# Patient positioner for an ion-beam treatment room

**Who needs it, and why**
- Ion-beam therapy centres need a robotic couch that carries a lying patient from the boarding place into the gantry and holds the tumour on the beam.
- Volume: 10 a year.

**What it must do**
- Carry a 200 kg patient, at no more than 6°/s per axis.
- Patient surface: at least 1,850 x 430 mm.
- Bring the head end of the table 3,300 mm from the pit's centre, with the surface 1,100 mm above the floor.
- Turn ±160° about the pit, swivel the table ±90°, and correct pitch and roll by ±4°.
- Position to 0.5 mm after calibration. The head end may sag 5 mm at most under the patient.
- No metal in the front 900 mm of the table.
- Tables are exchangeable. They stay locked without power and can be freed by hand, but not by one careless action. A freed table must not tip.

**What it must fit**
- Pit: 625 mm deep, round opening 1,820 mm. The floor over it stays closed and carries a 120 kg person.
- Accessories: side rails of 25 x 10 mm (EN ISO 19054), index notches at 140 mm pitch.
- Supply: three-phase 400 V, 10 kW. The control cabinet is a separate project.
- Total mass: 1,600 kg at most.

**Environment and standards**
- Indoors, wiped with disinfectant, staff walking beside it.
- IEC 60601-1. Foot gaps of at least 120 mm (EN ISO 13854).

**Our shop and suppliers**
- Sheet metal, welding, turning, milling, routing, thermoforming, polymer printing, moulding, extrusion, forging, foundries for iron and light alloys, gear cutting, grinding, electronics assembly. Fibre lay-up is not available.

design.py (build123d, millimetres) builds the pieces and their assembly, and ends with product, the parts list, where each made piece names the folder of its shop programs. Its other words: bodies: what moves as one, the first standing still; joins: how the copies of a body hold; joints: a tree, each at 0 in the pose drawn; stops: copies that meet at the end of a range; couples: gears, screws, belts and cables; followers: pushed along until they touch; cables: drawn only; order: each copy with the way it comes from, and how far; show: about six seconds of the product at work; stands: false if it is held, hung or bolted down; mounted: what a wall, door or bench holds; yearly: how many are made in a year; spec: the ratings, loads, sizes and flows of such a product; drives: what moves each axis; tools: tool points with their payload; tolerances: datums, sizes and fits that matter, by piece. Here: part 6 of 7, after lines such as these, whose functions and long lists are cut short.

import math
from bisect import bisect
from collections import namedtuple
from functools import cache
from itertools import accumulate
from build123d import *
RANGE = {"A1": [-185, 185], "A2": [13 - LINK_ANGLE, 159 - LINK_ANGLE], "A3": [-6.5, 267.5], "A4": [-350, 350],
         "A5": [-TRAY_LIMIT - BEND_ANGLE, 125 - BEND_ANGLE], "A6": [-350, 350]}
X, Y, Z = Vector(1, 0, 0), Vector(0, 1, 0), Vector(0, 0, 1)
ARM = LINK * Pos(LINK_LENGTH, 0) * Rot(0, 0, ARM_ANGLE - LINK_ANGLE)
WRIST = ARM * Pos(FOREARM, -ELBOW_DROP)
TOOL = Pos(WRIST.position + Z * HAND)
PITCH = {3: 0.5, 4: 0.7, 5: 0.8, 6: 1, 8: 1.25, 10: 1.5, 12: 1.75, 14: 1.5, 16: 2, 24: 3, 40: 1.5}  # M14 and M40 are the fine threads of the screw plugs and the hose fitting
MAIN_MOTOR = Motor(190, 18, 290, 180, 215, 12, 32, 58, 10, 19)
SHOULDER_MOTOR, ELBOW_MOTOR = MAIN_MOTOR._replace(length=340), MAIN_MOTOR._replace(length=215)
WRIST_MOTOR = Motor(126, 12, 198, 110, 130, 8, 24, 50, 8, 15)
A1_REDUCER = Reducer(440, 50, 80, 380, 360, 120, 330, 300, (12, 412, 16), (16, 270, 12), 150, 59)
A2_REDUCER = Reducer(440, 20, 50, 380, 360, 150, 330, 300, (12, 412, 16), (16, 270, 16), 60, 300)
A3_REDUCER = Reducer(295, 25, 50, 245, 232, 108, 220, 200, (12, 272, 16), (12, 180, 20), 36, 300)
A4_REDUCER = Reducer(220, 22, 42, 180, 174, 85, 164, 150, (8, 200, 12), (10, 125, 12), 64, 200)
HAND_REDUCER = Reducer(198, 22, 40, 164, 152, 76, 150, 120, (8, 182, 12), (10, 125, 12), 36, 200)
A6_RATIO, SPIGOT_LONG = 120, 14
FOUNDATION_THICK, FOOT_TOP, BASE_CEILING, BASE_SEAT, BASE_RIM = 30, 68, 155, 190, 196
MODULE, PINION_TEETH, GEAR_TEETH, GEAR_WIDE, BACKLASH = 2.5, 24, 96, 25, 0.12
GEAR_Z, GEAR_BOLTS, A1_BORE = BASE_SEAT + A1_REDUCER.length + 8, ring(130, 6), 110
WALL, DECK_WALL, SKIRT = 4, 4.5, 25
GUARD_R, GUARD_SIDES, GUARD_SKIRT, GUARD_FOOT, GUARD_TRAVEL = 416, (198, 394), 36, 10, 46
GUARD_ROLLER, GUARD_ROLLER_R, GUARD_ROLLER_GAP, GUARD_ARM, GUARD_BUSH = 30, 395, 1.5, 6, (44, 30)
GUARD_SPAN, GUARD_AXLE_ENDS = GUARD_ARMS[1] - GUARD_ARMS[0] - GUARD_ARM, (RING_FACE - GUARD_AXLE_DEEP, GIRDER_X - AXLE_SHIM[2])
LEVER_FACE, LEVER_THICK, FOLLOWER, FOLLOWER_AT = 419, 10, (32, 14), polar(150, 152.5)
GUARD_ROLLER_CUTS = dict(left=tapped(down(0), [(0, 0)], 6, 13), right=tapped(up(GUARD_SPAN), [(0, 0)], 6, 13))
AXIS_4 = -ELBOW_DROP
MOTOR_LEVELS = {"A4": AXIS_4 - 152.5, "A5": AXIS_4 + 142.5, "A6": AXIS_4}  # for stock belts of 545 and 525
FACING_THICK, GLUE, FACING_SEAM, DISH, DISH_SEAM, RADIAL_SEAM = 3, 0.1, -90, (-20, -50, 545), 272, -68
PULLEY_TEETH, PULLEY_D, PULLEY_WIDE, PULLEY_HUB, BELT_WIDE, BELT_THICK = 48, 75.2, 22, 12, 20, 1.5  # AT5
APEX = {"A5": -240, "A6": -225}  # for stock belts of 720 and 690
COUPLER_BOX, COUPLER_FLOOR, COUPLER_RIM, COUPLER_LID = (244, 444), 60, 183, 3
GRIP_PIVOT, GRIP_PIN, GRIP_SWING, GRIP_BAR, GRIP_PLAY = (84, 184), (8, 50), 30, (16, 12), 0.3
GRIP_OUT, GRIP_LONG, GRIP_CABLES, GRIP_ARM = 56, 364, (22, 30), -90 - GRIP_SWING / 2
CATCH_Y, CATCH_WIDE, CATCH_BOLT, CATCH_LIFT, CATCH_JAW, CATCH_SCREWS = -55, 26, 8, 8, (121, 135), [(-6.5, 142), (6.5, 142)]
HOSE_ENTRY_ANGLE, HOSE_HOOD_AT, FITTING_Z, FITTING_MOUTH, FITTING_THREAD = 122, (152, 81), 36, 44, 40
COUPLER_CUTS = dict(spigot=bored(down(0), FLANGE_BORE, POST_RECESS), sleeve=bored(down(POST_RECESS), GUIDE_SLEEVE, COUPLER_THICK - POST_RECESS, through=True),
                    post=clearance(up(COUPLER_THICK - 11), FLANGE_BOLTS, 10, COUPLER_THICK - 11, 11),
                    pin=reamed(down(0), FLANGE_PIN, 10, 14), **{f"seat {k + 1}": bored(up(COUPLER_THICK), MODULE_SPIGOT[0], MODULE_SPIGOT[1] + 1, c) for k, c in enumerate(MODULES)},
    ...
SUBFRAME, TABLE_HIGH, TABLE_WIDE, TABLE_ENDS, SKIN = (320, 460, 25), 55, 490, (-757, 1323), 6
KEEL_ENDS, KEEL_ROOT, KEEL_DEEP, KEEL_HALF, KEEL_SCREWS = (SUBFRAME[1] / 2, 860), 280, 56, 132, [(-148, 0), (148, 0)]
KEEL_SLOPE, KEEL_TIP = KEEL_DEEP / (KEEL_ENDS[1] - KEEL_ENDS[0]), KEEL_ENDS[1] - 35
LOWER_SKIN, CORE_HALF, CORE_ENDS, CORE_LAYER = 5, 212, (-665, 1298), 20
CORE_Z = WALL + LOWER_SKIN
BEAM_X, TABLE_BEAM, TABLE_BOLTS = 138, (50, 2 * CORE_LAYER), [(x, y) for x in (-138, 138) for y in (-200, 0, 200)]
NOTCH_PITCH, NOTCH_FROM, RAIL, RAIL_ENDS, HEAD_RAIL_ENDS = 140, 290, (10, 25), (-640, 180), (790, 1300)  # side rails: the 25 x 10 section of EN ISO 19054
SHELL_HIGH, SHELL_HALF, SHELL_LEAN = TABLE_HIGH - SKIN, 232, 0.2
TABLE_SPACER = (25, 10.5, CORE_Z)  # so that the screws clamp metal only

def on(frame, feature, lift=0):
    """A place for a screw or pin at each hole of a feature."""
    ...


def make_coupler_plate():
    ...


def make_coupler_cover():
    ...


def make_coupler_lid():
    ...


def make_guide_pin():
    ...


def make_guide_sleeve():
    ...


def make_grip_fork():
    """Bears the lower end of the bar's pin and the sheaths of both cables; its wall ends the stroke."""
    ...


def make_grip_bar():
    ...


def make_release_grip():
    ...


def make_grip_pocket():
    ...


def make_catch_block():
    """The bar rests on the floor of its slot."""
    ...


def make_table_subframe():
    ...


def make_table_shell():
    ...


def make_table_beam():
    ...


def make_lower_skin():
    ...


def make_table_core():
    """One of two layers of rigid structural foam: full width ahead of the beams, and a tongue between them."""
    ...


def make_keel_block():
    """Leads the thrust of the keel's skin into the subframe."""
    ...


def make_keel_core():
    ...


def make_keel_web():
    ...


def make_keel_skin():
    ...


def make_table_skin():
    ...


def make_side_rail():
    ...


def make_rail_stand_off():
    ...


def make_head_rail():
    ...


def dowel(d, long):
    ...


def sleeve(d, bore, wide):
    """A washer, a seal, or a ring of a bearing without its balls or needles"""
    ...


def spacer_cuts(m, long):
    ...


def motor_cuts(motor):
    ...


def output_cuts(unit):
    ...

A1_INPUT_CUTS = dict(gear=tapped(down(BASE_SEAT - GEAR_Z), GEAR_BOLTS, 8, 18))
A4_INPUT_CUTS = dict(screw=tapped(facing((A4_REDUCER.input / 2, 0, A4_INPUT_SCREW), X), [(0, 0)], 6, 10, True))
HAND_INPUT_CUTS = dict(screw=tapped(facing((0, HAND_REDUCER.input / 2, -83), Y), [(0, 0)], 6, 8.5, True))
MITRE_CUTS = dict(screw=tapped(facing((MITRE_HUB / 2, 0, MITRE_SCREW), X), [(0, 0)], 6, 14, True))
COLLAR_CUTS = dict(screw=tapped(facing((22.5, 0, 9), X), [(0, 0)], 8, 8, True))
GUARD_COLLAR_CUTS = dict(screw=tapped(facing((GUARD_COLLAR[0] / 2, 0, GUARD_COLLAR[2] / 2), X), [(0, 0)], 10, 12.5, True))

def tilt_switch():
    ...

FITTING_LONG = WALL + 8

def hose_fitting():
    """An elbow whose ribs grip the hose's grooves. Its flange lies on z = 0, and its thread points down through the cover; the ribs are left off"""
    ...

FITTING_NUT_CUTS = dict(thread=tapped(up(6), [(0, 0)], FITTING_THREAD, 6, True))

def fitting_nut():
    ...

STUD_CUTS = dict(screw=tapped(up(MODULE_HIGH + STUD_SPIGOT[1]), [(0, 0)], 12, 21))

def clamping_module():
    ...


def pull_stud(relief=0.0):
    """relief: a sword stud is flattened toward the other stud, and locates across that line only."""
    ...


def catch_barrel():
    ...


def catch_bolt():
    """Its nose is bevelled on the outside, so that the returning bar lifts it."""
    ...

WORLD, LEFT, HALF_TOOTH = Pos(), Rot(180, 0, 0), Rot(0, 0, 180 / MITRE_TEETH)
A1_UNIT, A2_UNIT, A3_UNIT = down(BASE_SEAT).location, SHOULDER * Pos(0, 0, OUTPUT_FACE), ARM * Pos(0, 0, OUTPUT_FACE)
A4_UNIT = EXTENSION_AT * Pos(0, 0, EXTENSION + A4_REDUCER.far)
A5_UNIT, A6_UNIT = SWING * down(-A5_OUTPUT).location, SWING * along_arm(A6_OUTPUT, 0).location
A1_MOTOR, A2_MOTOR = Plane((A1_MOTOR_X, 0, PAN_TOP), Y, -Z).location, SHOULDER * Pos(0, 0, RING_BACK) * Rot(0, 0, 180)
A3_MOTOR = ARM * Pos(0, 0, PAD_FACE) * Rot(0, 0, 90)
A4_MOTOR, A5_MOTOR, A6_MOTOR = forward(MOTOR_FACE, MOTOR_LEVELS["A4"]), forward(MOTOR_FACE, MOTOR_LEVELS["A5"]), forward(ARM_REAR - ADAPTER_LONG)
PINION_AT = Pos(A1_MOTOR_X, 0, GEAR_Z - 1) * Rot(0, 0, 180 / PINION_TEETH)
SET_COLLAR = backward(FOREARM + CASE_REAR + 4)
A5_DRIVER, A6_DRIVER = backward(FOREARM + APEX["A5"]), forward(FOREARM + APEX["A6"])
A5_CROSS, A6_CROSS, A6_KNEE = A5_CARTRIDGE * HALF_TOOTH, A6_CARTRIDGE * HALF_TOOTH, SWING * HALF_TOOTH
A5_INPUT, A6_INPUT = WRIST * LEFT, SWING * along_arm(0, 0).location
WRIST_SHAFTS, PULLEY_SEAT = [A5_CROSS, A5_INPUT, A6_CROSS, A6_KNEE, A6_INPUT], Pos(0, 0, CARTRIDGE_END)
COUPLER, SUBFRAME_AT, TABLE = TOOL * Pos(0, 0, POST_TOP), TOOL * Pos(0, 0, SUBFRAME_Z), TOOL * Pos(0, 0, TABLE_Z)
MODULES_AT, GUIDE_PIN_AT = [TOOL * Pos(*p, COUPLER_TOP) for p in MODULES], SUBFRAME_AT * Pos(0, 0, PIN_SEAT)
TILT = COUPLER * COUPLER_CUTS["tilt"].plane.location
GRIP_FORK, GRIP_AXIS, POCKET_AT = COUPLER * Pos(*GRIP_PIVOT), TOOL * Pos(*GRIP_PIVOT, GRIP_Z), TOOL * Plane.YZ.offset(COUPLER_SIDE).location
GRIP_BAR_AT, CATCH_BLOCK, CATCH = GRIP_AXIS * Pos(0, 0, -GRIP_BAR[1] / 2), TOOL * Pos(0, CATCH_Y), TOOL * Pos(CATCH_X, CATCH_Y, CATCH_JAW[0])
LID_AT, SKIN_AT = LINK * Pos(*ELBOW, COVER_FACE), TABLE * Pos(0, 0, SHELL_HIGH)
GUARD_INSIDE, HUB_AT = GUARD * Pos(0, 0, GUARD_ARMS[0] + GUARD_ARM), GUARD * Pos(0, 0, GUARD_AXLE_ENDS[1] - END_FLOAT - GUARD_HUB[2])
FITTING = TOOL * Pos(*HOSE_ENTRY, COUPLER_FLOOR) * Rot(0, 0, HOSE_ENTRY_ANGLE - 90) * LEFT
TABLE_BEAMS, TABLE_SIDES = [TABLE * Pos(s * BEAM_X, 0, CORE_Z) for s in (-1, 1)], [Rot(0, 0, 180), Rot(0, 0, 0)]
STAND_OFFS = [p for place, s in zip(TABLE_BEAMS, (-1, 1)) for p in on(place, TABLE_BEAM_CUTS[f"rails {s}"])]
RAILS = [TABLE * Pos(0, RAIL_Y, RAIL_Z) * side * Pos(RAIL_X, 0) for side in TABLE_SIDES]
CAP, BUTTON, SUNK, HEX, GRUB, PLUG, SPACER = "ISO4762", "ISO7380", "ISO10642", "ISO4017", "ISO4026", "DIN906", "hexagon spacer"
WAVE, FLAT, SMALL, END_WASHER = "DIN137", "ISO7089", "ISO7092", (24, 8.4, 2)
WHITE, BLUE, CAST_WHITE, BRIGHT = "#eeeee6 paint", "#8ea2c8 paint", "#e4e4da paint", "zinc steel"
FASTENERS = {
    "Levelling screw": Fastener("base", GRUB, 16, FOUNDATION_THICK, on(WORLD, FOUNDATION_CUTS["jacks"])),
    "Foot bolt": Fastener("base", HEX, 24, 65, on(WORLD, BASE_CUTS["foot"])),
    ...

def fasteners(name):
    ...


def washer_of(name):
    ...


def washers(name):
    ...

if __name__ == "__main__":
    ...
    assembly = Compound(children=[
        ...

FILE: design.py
        COUPLER * make_coupler_plate(),  # Coupler plate-1
        TILT * tilt_switch(),  # Tilt switch-1
        TOOL * make_coupler_cover(),  # Coupler cover-1
        FITTING * hose_fitting(),  # Hose fitting-1
        FITTING * Pos(0, 0, -WALL) * LEFT * fitting_nut(),  # Fitting nut-1
        TOOL * Pos(0, 0, COUPLER_RIM + GLUE) * make_coupler_lid(),  # Coupler lid-1
        GRIP_FORK * make_grip_fork(),  # Grip fork-1
        GRIP_BAR_AT * make_grip_bar(),  # Grip bar-1
        GRIP_AXIS * Pos(GRIP_OUT, 0) * make_release_grip(),  # Release grip-1
        on(COUPLER, COUPLER_CUTS["pivot"], -GRIP_PIN[1])[0] * dowel(*GRIP_PIN),  # Grip pin-1
        POCKET_AT * make_grip_pocket(),  # Grip pocket-1
        CATCH_BLOCK * make_catch_block(),  # Catch block-1
        CATCH * catch_barrel(),  # Catch barrel-1
        CATCH * catch_bolt(),  # Catch bolt-1
        TOOL * make_guide_sleeve(),  # Guide sleeve-1
        GUIDE_PIN_AT * make_guide_pin(),  # Guide pin-1
        *[place * clamping_module() for place in MODULES_AT],  # Clamping module
        MODULES_AT[0] * pull_stud(),  # Pull stud-1
        MODULES_AT[1] * pull_stud(relief=1.5),  # Sword stud-1
        SUBFRAME_AT * make_table_subframe(),  # Table subframe-1
        *[TABLE * Pos(*p) * sleeve(*TABLE_SPACER) for p in TABLE_BOLTS],  # Table spacer
        TABLE * make_table_shell(),  # Table shell-1
        TABLE * Pos(0, 0, WALL) * make_lower_skin(),  # Lower skin-1
        *[place * make_table_beam() for place in TABLE_BEAMS],  # Table beam
        *[TABLE * Pos(0, 0, CORE_Z + k * CORE_LAYER) * make_table_core() for k in range(2)],  # Table core
        SKIN_AT * make_table_skin(),  # Table skin-1
        TABLE * make_keel_block(),  # Keel block-1
        TABLE * make_keel_core(),  # Keel core-1
        *[TABLE * Plane.YZ.offset(x).location * make_keel_web() for x in (-KEEL_HALF, KEEL_HALF - SKIN)],  # Keel web
        TABLE * Plane((0, KEEL_ENDS[0], -KEEL_DEEP), X, (0, -KEEL_SLOPE, 1)).location * make_keel_skin(),  # Keel skin-1
        *[place * make_rail_stand_off() for place in STAND_OFFS],  # Rail stand-off
        *[place * make_side_rail() for place in RAILS],  # Side rail
        *[SKIN_AT * Pos(0, sum(HEAD_RAIL_ENDS) / 2) * side * Pos(SHELL_HALF + 2 * GLUE, 0) * make_head_rail() for side in TABLE_SIDES],  # Head rail
        *fasteners("Levelling screw"),  # Levelling screw
        *fasteners("Foot bolt"),  # Foot bolt
        *fasteners("A1 output screw"),  # A1 output screw
        *fasteners("Tube screw"),  # Tube screw
        *fasteners("Bracket screw"),  # Bracket screw
        *fasteners("Socket screw"),  # Socket screw
        *fasteners("Socket box screw"),  # Socket box screw
        *fasteners("Base saddle screw"),  # Base saddle screw
        *washers("Base saddle screw"),  # Base saddle washer
        *fasteners("Base earth screw"),  # Base earth screw
        *washers("Base earth screw"),  # Base earth washer
        *fasteners("A1 case screw"),  # A1 case screw
        *fasteners("Column plug"),  # Column plug
        *fasteners("Gear screw"),  # Gear screw
        *fasteners("Pinion set screw"),  # Pinion set screw
        *fasteners("A1 motor screw"),  # A1 motor screw
        *fasteners("A2 case screw"),  # A2 case screw
        *fasteners("A2 motor screw"),  # A2 motor screw
        *fasteners("Post screw"),  # Post screw
        *fasteners("Beam screw with thread lock"),  # Beam screw with thread lock
        *fasteners("Beam saddle screw"),  # Beam saddle screw
        *washers("Beam saddle screw"),  # Beam saddle washer
        *fasteners("Column saddle screw"),  # Column saddle screw
        *washers("Column saddle screw"),  # Column saddle washer
        *fasteners("Beam earth screw"),  # Beam earth screw
        *washers("Beam earth screw"),  # Beam earth washer
        *fasteners("Left deck screw"),  # Left deck screw
        *fasteners("Right deck screw"),  # Right deck screw
        *fasteners("Board spacer"),  # Board spacer
        *fasteners("Board screw"),  # Board screw
        *fasteners("Board cover screw"),  # Board cover screw
        *fasteners("Panel screw"),  # Panel screw
        *fasteners("Bar screw"),  # Bar screw
        *fasteners("Pedestal screw"),  # Pedestal screw
        *washers("Pedestal screw"),  # Pedestal washer
        *fasteners("A2 output screw"),  # A2 output screw
        *washers("A2 output screw"),  # A2 output washer
        *fasteners("A3 output screw"),  # A3 output screw
        *washers("A3 output screw"),  # A3 output washer
        *fasteners("A3 outer screw"),  # A3 outer screw
        *washers("A3 outer screw"),  # A3 outer washer
        *fasteners("Stop boss screw"),  # Stop boss screw
        *fasteners("Link saddle screw"),  # Link saddle screw
        *washers("Link saddle screw"),  # Link saddle washer
        *fasteners("Link earth screw"),  # Link earth screw
        *washers("Link earth screw"),  # Link earth washer
        *fasteners("Holder screw"),  # Holder screw
        *washers("Holder screw"),  # Holder washer
        *fasteners("Inner cover screw"),  # Inner cover screw
        *washers("Inner cover screw"),  # Inner cover washer
        *fasteners("Guard roller screw"),  # Guard roller screw
        *fasteners("Axle screw"),  # Axle screw
        *washers("Axle screw"),  # Axle washer
        *fasteners("Cam screw"),  # Cam screw
        *fasteners("Vane screw"),  # Vane screw
        *fasteners("A1 switch screw"),  # A1 switch screw
        *fasteners("A2 switch screw"),  # A2 switch screw
        *fasteners("A3 switch screw"),  # A3 switch screw
        *fasteners("Guard collar set screw"),  # Guard collar set screw
        *fasteners("Guard screw"),  # Guard screw
        *washers("Guard screw"),  # Guard washer
        *fasteners("Lid spacer"),  # Lid spacer
        *fasteners("Cover spacer"),  # Cover spacer
        *fasteners("Lid screw"),  # Lid screw
        *washers("Lid screw"),  # Lid washer
        *fasteners("Link cover screw"),  # Link cover screw
        *washers("Link cover screw"),  # Link cover washer
        *fasteners("A3 case screw"),  # A3 case screw
        *fasteners("A3 motor screw"),  # A3 motor screw
        *fasteners("Stop screw"),  # Stop screw
        *fasteners("Stop bar screw"),  # Stop bar screw
        *fasteners("Extension screw"),  # Extension screw
        *fasteners("A4 case screw"),  # A4 case screw
        *fasteners("A4 motor screw"),  # A4 motor screw
        *fasteners("A5 motor screw"),  # A5 motor screw
        *fasteners("A6 motor screw"),  # A6 motor screw
        *fasteners("A4 plate screw"),  # A4 plate screw
        *washers("A4 plate screw"),  # A4 plate washer
        *fasteners("A5 plate screw"),  # A5 plate screw
        *washers("A5 plate screw"),  # A5 plate washer
        *fasteners("Shell screw"),  # Shell screw
        *washers("Shell screw"),  # Shell washer
        *fasteners("Forearm screw"),  # Forearm screw
        *washers("Forearm screw"),  # Forearm washer
        *fasteners("Clip screw"),  # Clip screw
        *washers("Clip screw"),  # Clip washer
        *fasteners("Top spacer"),  # Top spacer
        *fasteners("Corner screw"),  # Corner screw
        *washers("Corner screw"),  # Corner washer
        *fasteners("Arm earth screw"),  # Arm earth screw
        *washers("Arm earth screw"),  # Arm earth washer
        *fasteners("Box bar screw"),  # Box bar screw
        *fasteners("Elbow box screw"),  # Elbow box screw
        *fasteners("Rear box screw"),  # Rear box screw
        *fasteners("Short hood spacer"),  # Short hood spacer
        *fasteners("Long hood spacer"),  # Long hood spacer
        *fasteners("Hood screw"),  # Hood screw
        *washers("Hood screw"),  # Hood washer
        *fasteners("Elbow cover screw"),  # Elbow cover screw
        *washers("Elbow cover screw"),  # Elbow cover washer
        *fasteners("Cap screw"),  # Cap screw
        *washers("Cap screw"),  # Cap washer
        *fasteners("A4 motor pulley set screw"),  # A4 motor pulley set screw
        *fasteners("A5 motor pulley set screw"),  # A5 motor pulley set screw
        *fasteners("A4 pulley set screw"),  # A4 pulley set screw
        *fasteners("A5 pulley set screw"),  # A5 pulley set screw
        *fasteners("A4 input set screw"),  # A4 input set screw
        *fasteners("Collar set screw"),  # Collar set screw
        *fasteners("Coupling motor set screw"),  # Coupling motor set screw
        *fasteners("A5 driver set screw"),  # A5 driver set screw
        *fasteners("A6 driver set screw"),  # A6 driver set screw
        *fasteners("Shaft end screw"),  # Shaft end screw
        *fasteners("A5 cross gear set screw"),  # A5 cross gear set screw
        *fasteners("A6 cross gear set screw"),  # A6 cross gear set screw
        *fasteners("A6 knee gear set screw"),  # A6 knee gear set screw
        *fasteners("A6 input gear set screw"),  # A6 input gear set screw
        *fasteners("A5 cross pulley set screw"),  # A5 cross pulley set screw
        *fasteners("A5 input pulley set screw"),  # A5 input pulley set screw
        *fasteners("A6 cross pulley set screw"),  # A6 cross pulley set screw
        *fasteners("A6 knee pulley set screw"),  # A6 knee pulley set screw
        *fasteners("A5 input set screw"),  # A5 input set screw
        *fasteners("A6 input set screw"),  # A6 input set screw
        *fasteners("A4 output screw"),  # A4 output screw
        *fasteners("Cartridge screw"),  # Cartridge screw
        *fasteners("Nose screw"),  # Nose screw
        *fasteners("Wrist plug"),  # Wrist plug
        *fasteners("Right fork screw"),  # Right fork screw
        *fasteners("Left fork screw"),  # Left fork screw
        *fasteners("A5 output screw"),  # A5 output screw
        *washers("A5 output screw"),  # A5 output washer
        *fasteners("Roller screw"),  # Roller screw
        *fasteners("Wrist cover screw"),  # Wrist cover screw
        *washers("Wrist cover screw"),  # Wrist cover washer
        *fasteners("Knee screw"),  # Knee screw
        *fasteners("Swing plug"),  # Swing plug
        *fasteners("A5 case screw"),  # A5 case screw
        *fasteners("A6 case screw"),  # A6 case screw
        *fasteners("Tray screw"),  # Tray screw
        *washers("Tray screw"),  # Tray washer
        *fasteners("Flange screw"),  # Flange screw
        *fasteners("Coupler screw"),  # Coupler screw
        *fasteners("Module screw"),  # Module screw
        *fasteners("Coupler spacer"),  # Coupler spacer
        *fasteners("Coupler cover screw"),  # Coupler cover screw
        *washers("Coupler cover screw"),  # Coupler cover washer
        *fasteners("Grip fork screw"),  # Grip fork screw
        *fasteners("Tilt switch screw"),  # Tilt switch screw
        *fasteners("Pocket screw"),  # Pocket screw
        *washers("Pocket screw"),  # Pocket washer
        *fasteners("Catch screw"),  # Catch screw
        *fasteners("Guide pin screw"),  # Guide pin screw
        *fasteners("Keel screw"),  # Keel screw
        *fasteners("Stud screw"),  # Stud screw
        *fasteners("Table screw"),  # Table screw
        *fasteners("Rail screw"),  # Rail screw
    ])


# ---------------------------------------------------------------- product
IRON, CAST_ALLOY, STEEL, ALLOY, SHEET_ALLOY = "ductile iron", "aluminium A356", "mild steel S235", "aluminium 6061-T6", "aluminium 5052-H32"
MADE = {
    (STEEL, "grey paint"): ["Foundation plate", "Cross beam", "Inner beam", "Side beam", "Rear beam", "Seam beam", "Slot beam", "Front beam", "Nose beam", "Slot girder", "Sill",
                            "Guard arm", "Guard lever", "Guard hub"],
    (STEEL, "zinc steel"): ["Socket bracket", "Switch bracket", "Board cover", "Deck post", "Stop boss", "Box bar", "Belt guide", "Cam post"],
    (STEEL, CAST_WHITE): ["Range vane"],
    (STEEL, "#26282c paint"): ["Deck ring"],
    (STEEL, "#dcdfdd paint"): ["Left deck plate", "Right deck plate"],
    ("hardened shaft steel", "steel"): ["A5 drive tube", "A6 drive shaft", "Guard axle"],
    (IRON, "grey paint"): ["Base", "Column"],
    ("steel C45", "steel"): ["Cable tube", "A4 drive tube", "Coupling", "Bearing cartridge", "Wrist shaft", "Tool flange", "Gear spacer", "Nose cartridge"],
    ("steel C45", "blackened steel"): ["Guide pin", "Guide sleeve"],
    ("alloy steel 42CrMo4", "steel"): ["Centre gear", "Pinion"],
    ("alloy steel 42CrMo4", "blackened steel"): ["Guard cam"],
    ("stainless steel 304", "stainless steel"): ["Grip bar"],
    (CAST_ALLOY, CAST_WHITE): ["Link arm", "Arm housing", "Wrist housing", "Swing body"],
    (ALLOY, CAST_WHITE): ["Rear stop block", "Front stop block"],
    (ALLOY, "aluminium"): ["Forearm extension", "Motor adapter", "Motor pulley", "A4 pulley", "A5 pulley", "Wrist pulley", "Left fork cheek", "Right fork cheek",
                           "Adapter post", "Coupler plate", "Table subframe", "Table beam", "Side rail", "Rail stand-off", "Motor plate", "Grip fork"],
    (ALLOY, "black anodised aluminium"): ["Catch block", "Keel block"],
    (SHEET_ALLOY, "grey paint"): ["Panel bar"],
    (SHEET_ALLOY, BLUE): ["Slot panel", "Panel rib"],
    (SHEET_ALLOY, "black paint"): ["Coupler lid"],
    ("ABS", WHITE): ["Ramp cover", "Hump cover", "Spine cover", "Cheek cover", "Link cover", "Inner link cover", "Right arm shell", "Left arm shell", "Motor hood", "Coupler cover"],
    ("ABS", "#e6e4d4 plastic"): ["Upper hood facing", "Lower hood facing"],
    ("ABS", "black plastic"): ["Table shell"],
    ("PA12", WHITE): ["Link lid", "Slot guard", "Motor cap", "Wrist cover", "Wrist collar", "Wrist boss", "Hose tray", "Tray wing", "Hose hood"],
    ("PA12", BLUE): ["Elbow cover"],
    ("PA12", "black paint"): ["Release grip", "Grip pocket"],
    ("PA12", "white plastic"): ["Base saddle", "Column saddle", "Harness saddle", "Tube liner"],
    ("rubber EPDM", "black rubber"): ["Deck seal", "Rim strip", "Panel trim", "Panel block", "Guard pad", "Spine trim", "Cheek trim", "Elbow trim", "Forearm seal"],
    ("phenolic laminate", "black plastic"): ["Table skin", "Lower skin", "Keel web", "Keel skin", "Head rail"],
    ("foam", "white plastic"): ["Table core", "Keel core"],
    ("FR4", "green plastic"): ["Resolver board"],
}


def xyz(v):
    return [round(c, 4) + 0.0 for c in Vector(v)]


def threads(cuts, male=()):
    taps = [(f, p) for f in cuts.values() if f.kind == "tap" for p in f.spots]
    return [*male, *({"male": False, "d": f.d, "pitch": PITCH[f.d], "from": xyz(f.plane.from_local_coords((*p, 0))), "to": xyz(f.plane.from_local_coords((*p, -f.depth)))} for f, p in taps)]


def stud(m, long):
    return [{"male": True, "d": m, "pitch": PITCH[m], "from": [0, 0, 0], "to": [0, 0, -long]}]


def bought(name, grams, finish="steel", material="steel", cuts=None, male=()):
    piece = {"bought": name, "grams": grams, "finish": finish, "material": material}
    return dict(piece, threads=threads(cuts or {}, male)) if cuts or male else piece


def motor_pieces(axis, motor, kilowatts, torque, brake, kilograms):
    name = f"{axis} AC servomotor 400 V {kilowatts} kW {torque} N m, up to 4500 rpm, 24 V brake {brake} N m, resolver, PTC thermal protector"
    return {f"{axis} motor": bought(name, 730 * kilograms, "black paint", cuts=motor_cuts(motor)), f"{axis} motor rotor": bought(name, 270 * kilograms)}


def reducer_pieces(axis, unit, ratio, kilograms, input_cuts=None):
    name = f"{axis} cycloidal reducer {ratio}:1 with output bearings, {unit.flange} mm"
    case, output, shaft = (1000 * kg for kg in kilograms)
    return {f"{axis} reducer case": bought(name, case, CAST_WHITE), f"{axis} reducer output": bought(name, output, cuts=output_cuts(unit) if unit is not A4_REDUCER else None),
            f"{axis} reducer input": bought(name, shaft, cuts=input_cuts)}


def fastener_piece(f):
    if f.kind == SPACER:
        return bought(f"hexagon spacer M{f.m} x {f.long}", round(0.017 * f.m ** 2 * f.long), "zinc steel", cuts=spacer_cuts(f.m, f.long), male=stud(f.m, 5 * f.m / 3))
    if f.kind == PLUG:
        return bought(f"hexagon socket pipe plug DIN 906 M{f.m} x {PITCH[f.m]}", 9, "zinc steel", male=stud(f.m, f.long))
    return {"bought": f"{f.kind} M{f.m}x{f.long}", "finish": f.finish or ("zinc steel" if f.kind == SUNK or f.m >= 12 else "blackened steel")}


def belt_piece(span, name):
    return bought(f"toothed belt {BELT_WIDE} AT5/{2 * span + 5 * PULLEY_TEETH}, {name}", 45, "black rubber", "rubber")


CLAMP_UNIT = "zero-point clamping module 138 with pull stud, spring-locked, 24 V release, hand release by Bowden cable, locked switch"
CATCH_UNIT = "spring latch plunger M16 with pull knob, bevelled bolt 8 that cannot turn, stroke 8, spring 8 to 25 N"
PIECES = {name: {"folder": name.lower().replace(" ", "_").replace("-", "_"), "material": material, "finish": finish} for (material, finish), names in MADE.items() for name in names}
PIECES.update({name: fastener_piece(f) for name, f in FASTENERS.items()})
PIECES.update({washer_of(name): {"bought": f"{f.washer} M{f.m}"} for name, f in FASTENERS.items() if f.washer})
for axis, rating in dict(A1=(MAIN_MOTOR, 6.5, 42, 48, 39), A2=(SHOULDER_MOTOR, 7, 50, 110, 47), A3=(ELBOW_MOTOR, 4.9, 27, 60, 25),
                         **dict.fromkeys(("A4", "A5", "A6"), (WRIST_MOTOR, 2.5, 11, 22, 11))).items():
    PIECES.update(motor_pieces(axis, *rating))
PIECES.update({
    **reducer_pieces("A1", A1_REDUCER, A1_REDUCER.ratio, (30, 44, 6), A1_INPUT_CUTS), **reducer_pieces("A2", A2_REDUCER, A2_REDUCER.ratio, (38, 62, 3)),
    **reducer_pieces("A3", A3_REDUCER, A3_REDUCER.ratio, (13, 22, 2.4)), **reducer_pieces("A4", A4_REDUCER, A4_REDUCER.ratio, (6, 9, 1), A4_INPUT_CUTS),
    **reducer_pieces("A5", HAND_REDUCER, HAND_REDUCER.ratio, (4.5, 7, 0.4), HAND_INPUT_CUTS), **reducer_pieces("A6", HAND_REDUCER, A6_RATIO, (4.5, 7, 0.4), HAND_INPUT_CUTS),
    "Foot pin": {"bought": "ISO2338 16x40"}, "Fork pin": {"bought": "ISO2338 10x40"}, "Flange pin": {"bought": "ISO2338 10x24"}, "Extension pin": {"bought": "ISO2338 10x24"},
    "Post pin": {"bought": "ISO2338 10x24"}, "Grip pin": {"bought": "ISO2338 8x50"}, "Hood rivet": bought("plastic push rivet 5 x 8, head 9", 0.3, "grey plastic", "PA6"),
    "Diamond pin": bought("ground diamond locating pin 10 p6 x 24", 11), "Clinch nut": {"bought": "CLINCH M4"}, "Table spacer": bought("spacer sleeve 10.5 x 25 x 9", 29, "zinc steel"),
    "A3 outer washer": bought("small washer ISO 7092 8.4 x 15 x 1.6, 300 HV", 1.5, BRIGHT),
    "Earth lug": bought("ring cable lug DIN 46234 5-6", 2, "tin", "copper"),
    "Hose holder": bought("system holder for corrugated hose 70", 160, "black plastic", "PA6"), "Hose clip": bought("clip for corrugated hose 36", 12, "black plastic", "PA6"),
    "Hose fitting": bought("elbow fitting for corrugated hose 36, M40 x 1.5, with a break-away plug of six poles", 90, "black plastic", "PA6", male=stud(FITTING_THREAD, FITTING_LONG)),
    "Fitting nut": bought("lock nut M40 x 1.5", 8, "black plastic", "PA6", FITTING_NUT_CUTS),
    "Socket box": bought("die-cast terminal hood, IP 65, with six cable glands and an earth stud", 380, "grey paint", "aluminium"),
    "Elbow junction box": bought("junction box with hose fitting 70, break-away socket for hose 36, cable glands and crimped splices for 400 V 40 A", 520, "grey paint", "aluminium"),
    "Rear junction box": bought("potted harness breakout, one trunk to six leads, whose cores run through unbroken", 220, "grey paint", "aluminium"),
    "Guard roller": bought(f"idler roller {GUARD_ROLLER} x {GUARD_SPAN} with sealed bearings, spindle tapped M6", 230, "black plastic", cuts=GUARD_ROLLER_CUTS),
    "Guard bush": bought("dry plain bearing bush ISO 3547 40 x 44 x 30", 60, "bronze", "sintered bronze"), "Guard collar": bought("set collar DIN 705 40 x 63 x 18", 255, cuts=GUARD_COLLAR_CUTS),
    "Axle shim": bought("peelable shim 17 x 56 x 2", 35), "Lid nut": {"bought": "ISO4032 M6"}, "Lid nut washer": {"bought": f"{FLAT} M6"},
    "Cam follower": bought("sealed stud track roller 32 x 14, M12, static load 10 kN", 95, male=stud(12, LEVER_THICK)),
    "Range switch": bought("inductive safety switch 24 V, 68 x 24 x 12, range 5 mm, two outputs, with lead", 40, "white plastic", "PBT-GF30"),
    "Tilt switch": bought("two-axis inclination safety switch 24 V, 60 x 40 x 36, set to 7 degrees, two outputs, with lead", 180, "grey paint", "aluminium"),
    "Tension roller": bought("eccentric tension roller 40 x 22 with sealed bearing", 150),
    "Motor socket": bought("Han 24 B bulkhead connector, keyed, 400 V 40 A, 24 V and earth contacts", 420, "grey paint", "aluminium"),
    "Data socket": bought("Han 24 B bulkhead connector, keyed, 24 V 10 A and signal contacts", 380, "grey paint", "aluminium"),
    "Lip seal": bought("radial shaft seal 100 x 120 x 12", 70, "black rubber", "rubber NBR"),
    "End cap": bought("sealing end cap 35 x 7", 8, "black rubber", "rubber NBR"), "Output cap": bought("sealing end cap 30 x 7", 6, "black rubber", "rubber NBR"),
    "Wrist trim": bought("sealing cord 10, 880 long", 70, "black rubber", "rubber EPDM"), "Sleeve trim": bought("sealing cord 10, 500 long", 35, "black rubber", "rubber EPDM"),
    "Wrist bead": bought("sealing cord 10, 800 long", 45, "black rubber", "rubber EPDM"),
    "Blanking plug": bought("blanking plug 25, head 56", 12, "black rubber", "rubber EPDM"),
    "Buffer": bought("polyurethane buffer 40 x 40 with M8 stud", 75, "black rubber", "TPU", male=stud(8, 14)),
    "A4 motor belt": belt_piece(AXIS_4 - MOTOR_LEVELS["A4"], "A4"), "A5 motor belt": belt_piece(MOTOR_LEVELS["A5"] - AXIS_4, "A5"),
    "A5 wrist belt": belt_piece(-APEX["A5"], "A5"), "A6 wrist belt": belt_piece(-APEX["A6"], "A6"),
    "Outer needle bearing": bought("drawn cup needle bearing HK3012", 23), "Inner needle bearing": bought("drawn cup needle bearing HK2012", 14),

    "Shaft seal": bought("radial shaft seal 20 x 30 x 7", 6, "black rubber", "rubber NBR"), "Tube seal": bought("radial shaft seal 20 x 26 x 4", 2, "black rubber", "rubber NBR"),
    "Inner bush": bought("oiled sintered bronze bush 20 x 23 x 20", 13, "bronze", "sintered bronze"), "Shaft end washer": bought("large washer ISO 7093 8.4 x 24 x 2", 6),
    "Tube bearing outer ring": bought("ball bearing 6006-2RS", 80), "Tube bearing inner ring": bought("ball bearing 6006-2RS", 40),
    "Trunnion bearing outer ring": bought("ball bearing 6012-2RS", 300), "Trunnion bearing inner ring": bought("ball bearing 6012-2RS", 120),
    "Shaft bearing outer ring": bought("ball bearing 6004-2RS", 45), "Shaft bearing inner ring": bought("ball bearing 6004-2RS", 24),
    "Set collar": bought("set collar DIN 705 30 x 45 x 16", 105, cuts=COLLAR_CUTS),
    "Key": bought("parallel key DIN 6885 A 6 x 6 x 20", 5), "Tube key": bought("low parallel key DIN 6885-3 A 6 x 4 x 20", 3.5), "Coupling key": bought("parallel key DIN 6885 A 6 x 6 x 14", 3.5),
    "A5 driver gear": bought("hardened mitre gear, module 2.5, 24 teeth, bore 30 with keyway", 240, cuts=MITRE_CUTS),
    "Mitre gear": bought("hardened mitre gear, module 2.5, 24 teeth, bore 20", 300, cuts=MITRE_CUTS),
    "Clamping module": bought(CLAMP_UNIT, 3800), "Pull stud": bought(CLAMP_UNIT, 200, cuts=STUD_CUTS), "Sword stud": bought(CLAMP_UNIT, 195, cuts=STUD_CUTS),
    "Catch barrel": bought(CATCH_UNIT, 40, "blackened steel", male=stud(16, CATCH_JAW[0] - CATCH_JAW[1])), "Catch bolt": bought(CATCH_UNIT, 25, "blackened steel"),
})


def copies(*names):
    """"Key" is its first copy, and ("Key", 3, 4) its third and fourth."""
    return [f"{name}-{k}" for entry in names for name, *numbers in [(entry, 1) if isinstance(entry, str) else entry] for k in numbers]


BODIES = {
    "base": copies("Foundation plate", "Base", ("Foot pin", 1, 2), "Cable tube", ("Tube liner", 1, 2), "Socket bracket", "Motor socket", "Data socket", "Socket box", "Base saddle", "Earth lug", "Switch bracket", ("Range switch", 3),
                   "A1 reducer output"),
    "column": copies("Column", "A1 reducer case", "Lip seal", "A1 motor", "A2 reducer case", "A2 motor", ("Deck post", 1, 2), "Cross beam", "Inner beam", ("Side beam", 1, 2),
                     ("Rear beam", 1, 2), ("Seam beam", 1, 2), "Slot beam", "Front beam", "Nose beam", "Slot girder", "Sill", "Guard axle", "Guard collar", "Axle shim",
                     "Range switch", "Column saddle", ("Panel rib", 1, 2, 3), ("Panel block", 1, 2), "Cheek trim",
                     "Left deck plate", "Right deck plate", "Deck seal", ("Deck ring", 1, 2, 3, 4), ("Rim strip", 1, 2, 3, 4), "Resolver board", "Board cover", "Slot panel", "Panel bar",
                     ("Clinch nut", 1, 2, 3, 4), ("Panel trim", 1, 2), "Ramp cover", "Hump cover", "Spine cover", "Spine trim", "Cheek cover", "Blanking plug", ("Harness saddle", 1, 2), ("Earth lug", 2)),
    "link": copies("Link arm", "A2 reducer output", "A3 reducer output", ("Stop boss", 1, 2), "Link cover", "Inner link cover", "Link lid",
                   ("Harness saddle", 3, 4), ("Earth lug", 3), "Hose holder", "Lid nut", "Lid nut washer", "Guard cam", ("Cam post", 1, 2, 3), "Range vane"),
    "arm": copies("Arm housing", "A3 reducer case", "A3 motor", "Rear stop block", "Front stop block", ("Buffer", 1, 2), "Forearm extension", "Extension pin", "Diamond pin", "A4 reducer case", "A4 motor", "A5 motor",
                  "A6 motor", "Motor adapter", "A4 motor belt", "A5 motor belt", "Tube bearing outer ring", "Right arm shell", "Left arm shell", "Forearm seal", "Motor hood",
                  ("Upper hood facing", 1, 2), ("Lower hood facing", 1, 2), "Elbow cover", "Motor cap", "Box bar", "Elbow junction box", "Rear junction box", "Hose clip", ("Earth lug", 4),
                  ("Motor plate", 1, 2), "Elbow trim", ("Range switch", 2), ("Hood rivet", *range(1, 7))),
    "wrist": copies("Wrist housing", "A4 reducer output", "A5 reducer output", "End cap", "Right fork cheek", "Left fork cheek", "Trunnion bearing outer ring", ("Tube bearing outer ring", 2),
                    ("Bearing cartridge", 1, 2), ("Shaft bearing outer ring", 1, 2, 3, 4, 7), "Nose cartridge", "A5 wrist belt", "A6 wrist belt", ("Tension roller", 1, 2), ("Fork pin", 1, 2),
                    ("Wrist cover", 1, 2), ("Wrist collar", 1, 2), ("Wrist trim", 1, 2), ("Wrist boss", 1, 2), "Wrist bead", ("Shaft seal", 1, 2, 4)),
    "swing": copies("Swing body", "A5 reducer case", "A6 reducer case", ("Bearing cartridge", 3), ("Shaft bearing outer ring", 5, 6), ("Shaft seal", 3), "Trunnion bearing inner ring",
                    "Hose tray", "Tray wing", "Sleeve trim"),
    "table": copies("Tool flange", "A6 reducer output", "Flange pin", "Adapter post", "Hose hood", "Coupler plate", "Coupler cover", "Coupler lid", "Output cap", ("Clamping module", 1, 2),
                    "Tilt switch", "Grip fork", "Grip pin", "Grip pocket", "Catch block", "Catch barrel", "Guide sleeve", "Guide pin", "Keel block", "Keel core", ("Keel web", 1, 2), "Keel skin",
                    "Post pin", "Hose fitting", "Fitting nut", "Pull stud", "Sword stud", "Table subframe", ("Table spacer", *range(1, 7)), "Table shell", "Lower skin", ("Table beam", 1, 2),
                    ("Table core", 1, 2), "Table skin", ("Rail stand-off", *range(1, 7)), ("Side rail", 1, 2), ("Head rail", 1, 2)),
    "guard": copies("Slot guard", "Guard pad", "Guard hub", ("Guard arm", 1, 2), "Guard lever", ("Guard bush", 1, 2), "Guard roller", "Cam follower"),
    "release": copies("Grip bar", "Release grip"),
    "catch": copies("Catch bolt"),
    "A1 gear": copies("A1 reducer input", "Centre gear"),
    "A1 rotor": copies("A1 motor rotor", "Pinion"),
    "A2 rotor": copies("A2 motor rotor", "A2 reducer input"),
    "A3 rotor": copies("A3 motor rotor", "A3 reducer input"),
    "A4 shaft": copies("A4 drive tube", "A4 reducer input", "A4 pulley", ("Outer needle bearing", 1, 2), ("Tube key", 1, 2)),
    "A4 rotor": copies("A4 motor rotor", "Motor pulley", ("Belt guide", 1, 2)),
    "A5 input": copies("A5 reducer input", ("Wrist shaft", 2), ("Key", 3, 4), ("Wrist pulley", 2)),
    "A5 cross": copies("Wrist shaft", ("Key", 1, 2), "Mitre gear", "Wrist pulley", ("Belt guide", 5, 6), ("Shaft bearing inner ring", 1, 2)),
    "A5 shaft": copies("A5 drive tube", "A5 driver gear", "A5 pulley", "Set collar", ("Tube bearing inner ring", 1, 2), "Inner needle bearing", ("Inner bush", 1, 2), "Tube seal",
                       ("Tube key", 3, 4), "Gear spacer"),
    "A5 rotor": copies("A5 motor rotor", ("Motor pulley", 2), ("Belt guide", 3, 4)),
    "A6 input": copies("A6 reducer input", ("Wrist shaft", 5), ("Key", 9, 10), ("Mitre gear", 5)),
    "A6 knee": copies(("Wrist shaft", 4), ("Key", 7, 8), ("Mitre gear", 4), ("Wrist pulley", 4), ("Shaft bearing inner ring", 5, 6)),
    "A6 cross": copies(("Wrist shaft", 3), ("Key", 5, 6), ("Mitre gear", 3), ("Wrist pulley", 3), ("Belt guide", 7, 8), ("Shaft bearing inner ring", 3, 4)),
    "A6 shaft": copies("A6 drive shaft", ("Mitre gear", 2), "Coupling", "A6 motor rotor", ("Key", 11), "Coupling key", ("Shaft bearing inner ring", 7), "Shaft end washer"),
}
for name, f in FASTENERS.items():
    BODIES[f.body] += copies(*((piece, *range(1, len(f.places) + 1)) for piece in [name] + [washer_of(name)] * bool(f.washer)))


def joined(how, piece, *others):
    return [[copies(piece)[0], other, how] for other in copies(*others)]


JOINS = [
    *joined("press", "Foundation plate", ("Foot pin", 1, 2)), *joined("press", "Column", "Lip seal"), *joined("press", "Slot panel", ("Clinch nut", 1, 2, 3, 4)),
    *joined("press", "Arm housing", "Extension pin", "Diamond pin"), *joined("press", "Column", "Guard axle"), *joined("press", "Guard hub", ("Guard bush", 1, 2)),
    *joined("weld", "Guard hub", ("Guard arm", 1, 2), "Guard lever"), *joined("glue", "Slot guard", "Guard pad"), *joined("glue", "Cable tube", ("Tube liner", 1, 2)),
    *joined("weld", "Slot girder", "Slot beam", "Sill"), *joined("weld", "Nose beam", "Front beam", "Sill"),
    *joined("weld", ("Side beam", 2), "Slot beam"), *joined("weld", "Slot panel", ("Panel rib", 1, 2, 3)), *joined("glue", "Cheek cover", "Cheek trim"),
    *joined("weld", "Cross beam", "Inner beam", ("Side beam", 1, 2), ("Rear beam", 1, 2), ("Seam beam", 1, 2)), *joined("weld", "Front beam", "Inner beam", "Side beam"),
    *joined("glue", "Deck seal", "Left deck plate"), *joined("glue", "Slot panel", ("Panel trim", 1, 2), ("Panel block", 1, 2)), *joined("press", "Cheek cover", "Blanking plug"),
    *joined("glue", "Spine cover", "Spine trim"), *(j for k in range(1, 5) for j in joined("glue", ("Deck ring", k), ("Rim strip", k))),
    *joined("glue", "Right arm shell", "Forearm seal", "Elbow trim"), *joined("press", "Motor hood", ("Hood rivet", *range(1, 7))),
    *joined("glue", "Motor hood", ("Upper hood facing", 1, 2), ("Lower hood facing", 1, 2)),
    *joined("press", "A4 drive tube", ("Outer needle bearing", 1, 2)), *joined("press", "A5 reducer output", ("Shaft seal", 4)), *joined("press", "A6 reducer output", "Output cap"),
    *joined("press", "A5 drive tube", "Inner needle bearing", ("Inner bush", 1, 2), "Tube seal"), *joined("glue", "A5 drive tube", ("Tube bearing inner ring", 1, 2)),
    *joined("press", "Wrist housing", ("Tube bearing outer ring", 2), ("Fork pin", 1, 2)),
    *joined("press", "Nose cartridge", ("Shaft bearing outer ring", 7), "End cap"), *joined("press", "A6 drive shaft", ("Shaft bearing inner ring", 7)),
    *joined("press", "Right fork cheek", "Trunnion bearing outer ring"), *joined("press", ("Bearing cartridge", 3), "Trunnion bearing inner ring"),
    *(j for k, shaft in ((1, 1), (2, 3), (3, 4)) for j in joined("press", ("Bearing cartridge", k), ("Shaft bearing outer ring", 2 * k - 1, 2 * k), ("Shaft seal", k))
      + joined("press", ("Wrist shaft", shaft), ("Shaft bearing inner ring", 2 * k - 1, 2 * k))),
    *(j for k, wheel in enumerate((("Motor pulley", 1), ("Motor pulley", 2), ("Wrist pulley", 1), ("Wrist pulley", 3))) for j in joined("press", wheel, ("Belt guide", 2 * k + 1, 2 * k + 2))),
    *(j for k in (1, 2) for j in joined("glue", ("Wrist cover", k), ("Wrist trim", k))), *joined("glue", "Wrist cover", "Wrist bead", ("Wrist boss", 1, 2)),
    *joined("glue", "Hose tray", "Tray wing", "Sleeve trim"), *joined("press", "Coupler plate", "Grip pin", "Guide sleeve"),
    *joined("press", "Tool flange", "Flange pin"), *joined("glue", "Coupler cover", "Coupler lid", "Hose hood"), *joined("glue", "Grip bar", "Release grip"), *joined("press", "Adapter post", "Post pin"),
    *joined("glue", "Table shell", "Lower skin", ("Head rail", 1, 2)), *joined("glue", "Lower skin", ("Table beam", 1, 2), "Table core"), *joined("glue", "Table core", ("Table core", 2)),
    *joined("glue", "Table skin", "Table shell", ("Table beam", 1, 2), ("Table core", 2), ("Head rail", 1, 2)),
    *(j for skin in ("Table shell", "Keel skin") for j in joined("glue", skin, "Keel block", "Keel core", ("Keel web", 1, 2))),
]


def hinge(name, on_body, moves, frame):
    joint = {"name": name, "type": "hinge", "on": on_body, "moves": moves or name, "at": xyz(frame.position), "axis": xyz(Plane(frame).z_dir)}
    return dict(joint, range=RANGE[name]) if name in RANGE else joint


JOINTS = [
    hinge("A1", "base", "column", Pos(0, 0, BASE_SEAT + A1_REDUCER.near)), hinge("A2", "column", "link", A2_UNIT), hinge("A3", "link", "arm", A3_UNIT),
    hinge("A4", "arm", "wrist", A4_UNIT), hinge("A5", "wrist", "swing", WRIST), hinge("A6", "swing", "table", A6_UNIT),
    *(hinge(name, carrier, None, frame) for name, carrier, frame in (
        ("A1 gear", "column", Pos(0, 0, GEAR_Z)), ("A1 rotor", "column", PINION_AT), ("A2 rotor", "column", A2_MOTOR), ("A3 rotor", "arm", A3_MOTOR),
        ("A4 shaft", "arm", A4_UNIT), ("A4 rotor", "arm", A4_MOTOR),
        ("A5 input", "swing", A5_INPUT * PULLEY_SEAT), ("A5 cross", "wrist", A5_CROSS * PULLEY_SEAT), ("A5 shaft", "wrist", SET_COLLAR), ("A5 rotor", "arm", A5_MOTOR),
        ("A6 input", "swing", A6_UNIT), ("A6 knee", "swing", A6_KNEE * PULLEY_SEAT), ("A6 cross", "wrist", A6_CROSS * PULLEY_SEAT), ("A6 shaft", "wrist", A6_DRIVER))),
    dict(hinge("guard", "column", None, GUARD_INSIDE * Pos(0, 0, GUARD_SPAN / 2)), range=[-GUARD_TRAVEL, 0]),
    dict(hinge("catch", "table", None, CATCH), type="slide", range=[0, CATCH_LIFT], holds_by="hand"),
    dict(hinge("release", "table", None, GRIP_AXIS), range=[0, GRIP_SWING], holds_by="hand", after={"catch": CATCH_LIFT}),
]
STOPS = [{"joint": "release", "at": 0, "between": copies("Grip bar", "Catch block")}, {"joint": "release", "at": GRIP_SWING, "between": copies("Grip bar", "Grip fork")},
         *({"joint": "catch", "at": end, "between": copies("Catch bolt", "Catch barrel")} for end in (0, CATCH_LIFT))]
FOLLOWERS = [{"joint": "guard", "between": copies("Cam follower", "Guard cam"), "toward": -1}]


def coupled(follows, drive, follower, driver, **how):
    return {"follows": follows, "drive": drive, "between": copies(follower, driver), **how}


def reduced(axis, follows, ratio, driver):
    return coupled(follows, axis, f"{axis} reducer input", f"{axis} reducer {driver}", ratio=ratio, unit=True)


# Spur and mitre gears dip in fluid gear grease (NLGI 00), which is changed through the plugs; the flanges of their rooms and the nose screws are set in sealant, and the shafts leave them through lip seals.
# The shafts of A5 and A6 are reckoned from the wrist: their motors also take back A4's turn, which the ratios leave out
COUPLES = [
    reduced("A1", "A1 gear", A1_REDUCER.ratio, "output"), coupled("A1 rotor", "A1 gear", "Pinion", "Centre gear", ratio=-GEAR_TEETH / PINION_TEETH),
    reduced("A2", "A2 rotor", -A2_REDUCER.ratio, "output"), reduced("A3", "A3 rotor", A3_REDUCER.ratio, "output"),
    reduced("A4", "A4 shaft", -A4_REDUCER.ratio, "output"), coupled("A4 rotor", "A4 shaft", "Motor pulley", "A4 pulley", belt="A4 motor belt-1"),
    reduced("A5", "A5 input", -HAND_REDUCER.ratio, "output"), coupled("A5 cross", "A5 input", "Wrist pulley", ("Wrist pulley", 2), belt="A5 wrist belt-1"),
    coupled("A5 shaft", "A5 cross", "A5 driver gear", "Mitre gear", ratio=-1), coupled("A5 rotor", "A5 shaft", ("Motor pulley", 2), "A5 pulley", belt="A5 motor belt-1"),
    reduced("A6", "A6 input", -A6_RATIO, "output"), coupled("A6 knee", "A6 input", ("Mitre gear", 4), ("Mitre gear", 5), ratio=-1),
    coupled("A6 cross", "A6 knee", ("Wrist pulley", 3), ("Wrist pulley", 4), belt="A6 wrist belt-1"), coupled("A6 shaft", "A6 cross", ("Mitre gear", 2), ("Mitre gear", 3), ratio=-1),
]
# Rated: the motor's torque times the ratio, less 15 to 25 % of losses; on A1 the reducer sets the limit. The reducers of A2 to A6 bear
# these torques at the 6 degrees a second of a move with a patient; the speeds are those without one. Peaks are the amplifiers' limits.
# Each brake holds three times the worst load of its axis. Only A3 has stops; the controller ends the other ranges, and keeps arm and table off the deck.
RATINGS = {"A1": (4900, 12000, 85), "A2": (12700, 20000, 80), "A3": (6880, 11000, 80), "A4": (1800, 3100, 100), "A5": (1750, 3000, 110), "A6": (990, 2200, 180)}
DRIVES = [{"joint": axis, "by": copies(f"{axis} motor", f"{axis} motor rotor"), "rated": rated, "peak": peak, "speed": speed, "brake": True, **({"with": "A4"} if axis > "A4" else {})}
          for axis, (rated, peak, speed) in RATINGS.items()]


def put(way, travel, *names):
    return [{"put": copies(*names), "from": xyz(way), "travel": travel}]


def first(*names):
    return [{"put": copies(*names)}]


def group(name, *steps):
    return [{"group": name, "steps": [s for step in steps for s in step]}]


def fit(name, way, travel):
    return [{"put": [f"@{name}"], "from": xyz(way), "travel": travel}]


def screwed(*names, free=15, together=99):
    """free: how far past its own length a screw comes in straight; together: how many go in at one step."""
    steps = []
    for name in names:
        f, ways = FASTENERS[name], {}
        for k, place in enumerate(f.places):
            ways.setdefault((*xyz(axis_of(place)), k // together), []).append(k + 1)
        for way, numbers in ways.items():
            steps += (put(way[:3], f.long + free, (washer_of(name), *numbers)) if f.washer else []) + put(way[:3], f.long + free, (name, *numbers))
    return steps


def wound(name):
    return [{"put": copies(name), "in_place": "wound"}]


def axis_of(frame):
    return Plane(frame).z_dir


def across(frame):
    return Plane(frame).x_dir


def reducer(axis):
    return [f"{axis} reducer {part}" for part in ("case", "output", "input")]


def motor(axis):
    return f"{axis} motor", f"{axis} motor rotor"


def bearing(name, k):
    return (f"{name} bearing outer ring", k), (f"{name} bearing inner ring", k)


def cartridge_steps(name, k, shaft, gear, frame):
    """A shaft with its gear, on two bearings in a cartridge."""
    out = axis_of(frame)
    return group(name, first(("Bearing cartridge", k)), put(-out, 30, ("Shaft seal", k)), put(-out, 20, *bearing("Shaft", 2 * k - 1)), put(out, 20, *bearing("Shaft", 2 * k)), put(out, 120, ("Wrist shaft", shaft)),
                 put(across(frame), 10, ("Key", 2 * shaft - 1)), put(-out, 40, ("Mitre gear", gear)), screwed(f"{name} gear set screw"))


def guided(name, wheel, k, frame):
    return group(name, first(wheel), put(-axis_of(frame), 20, ("Belt guide", 2 * k - 1)), put(axis_of(frame), 10, ("Belt guide", 2 * k)))


AHEAD, OVER = across(ARM), Plane(ARM).y_dir
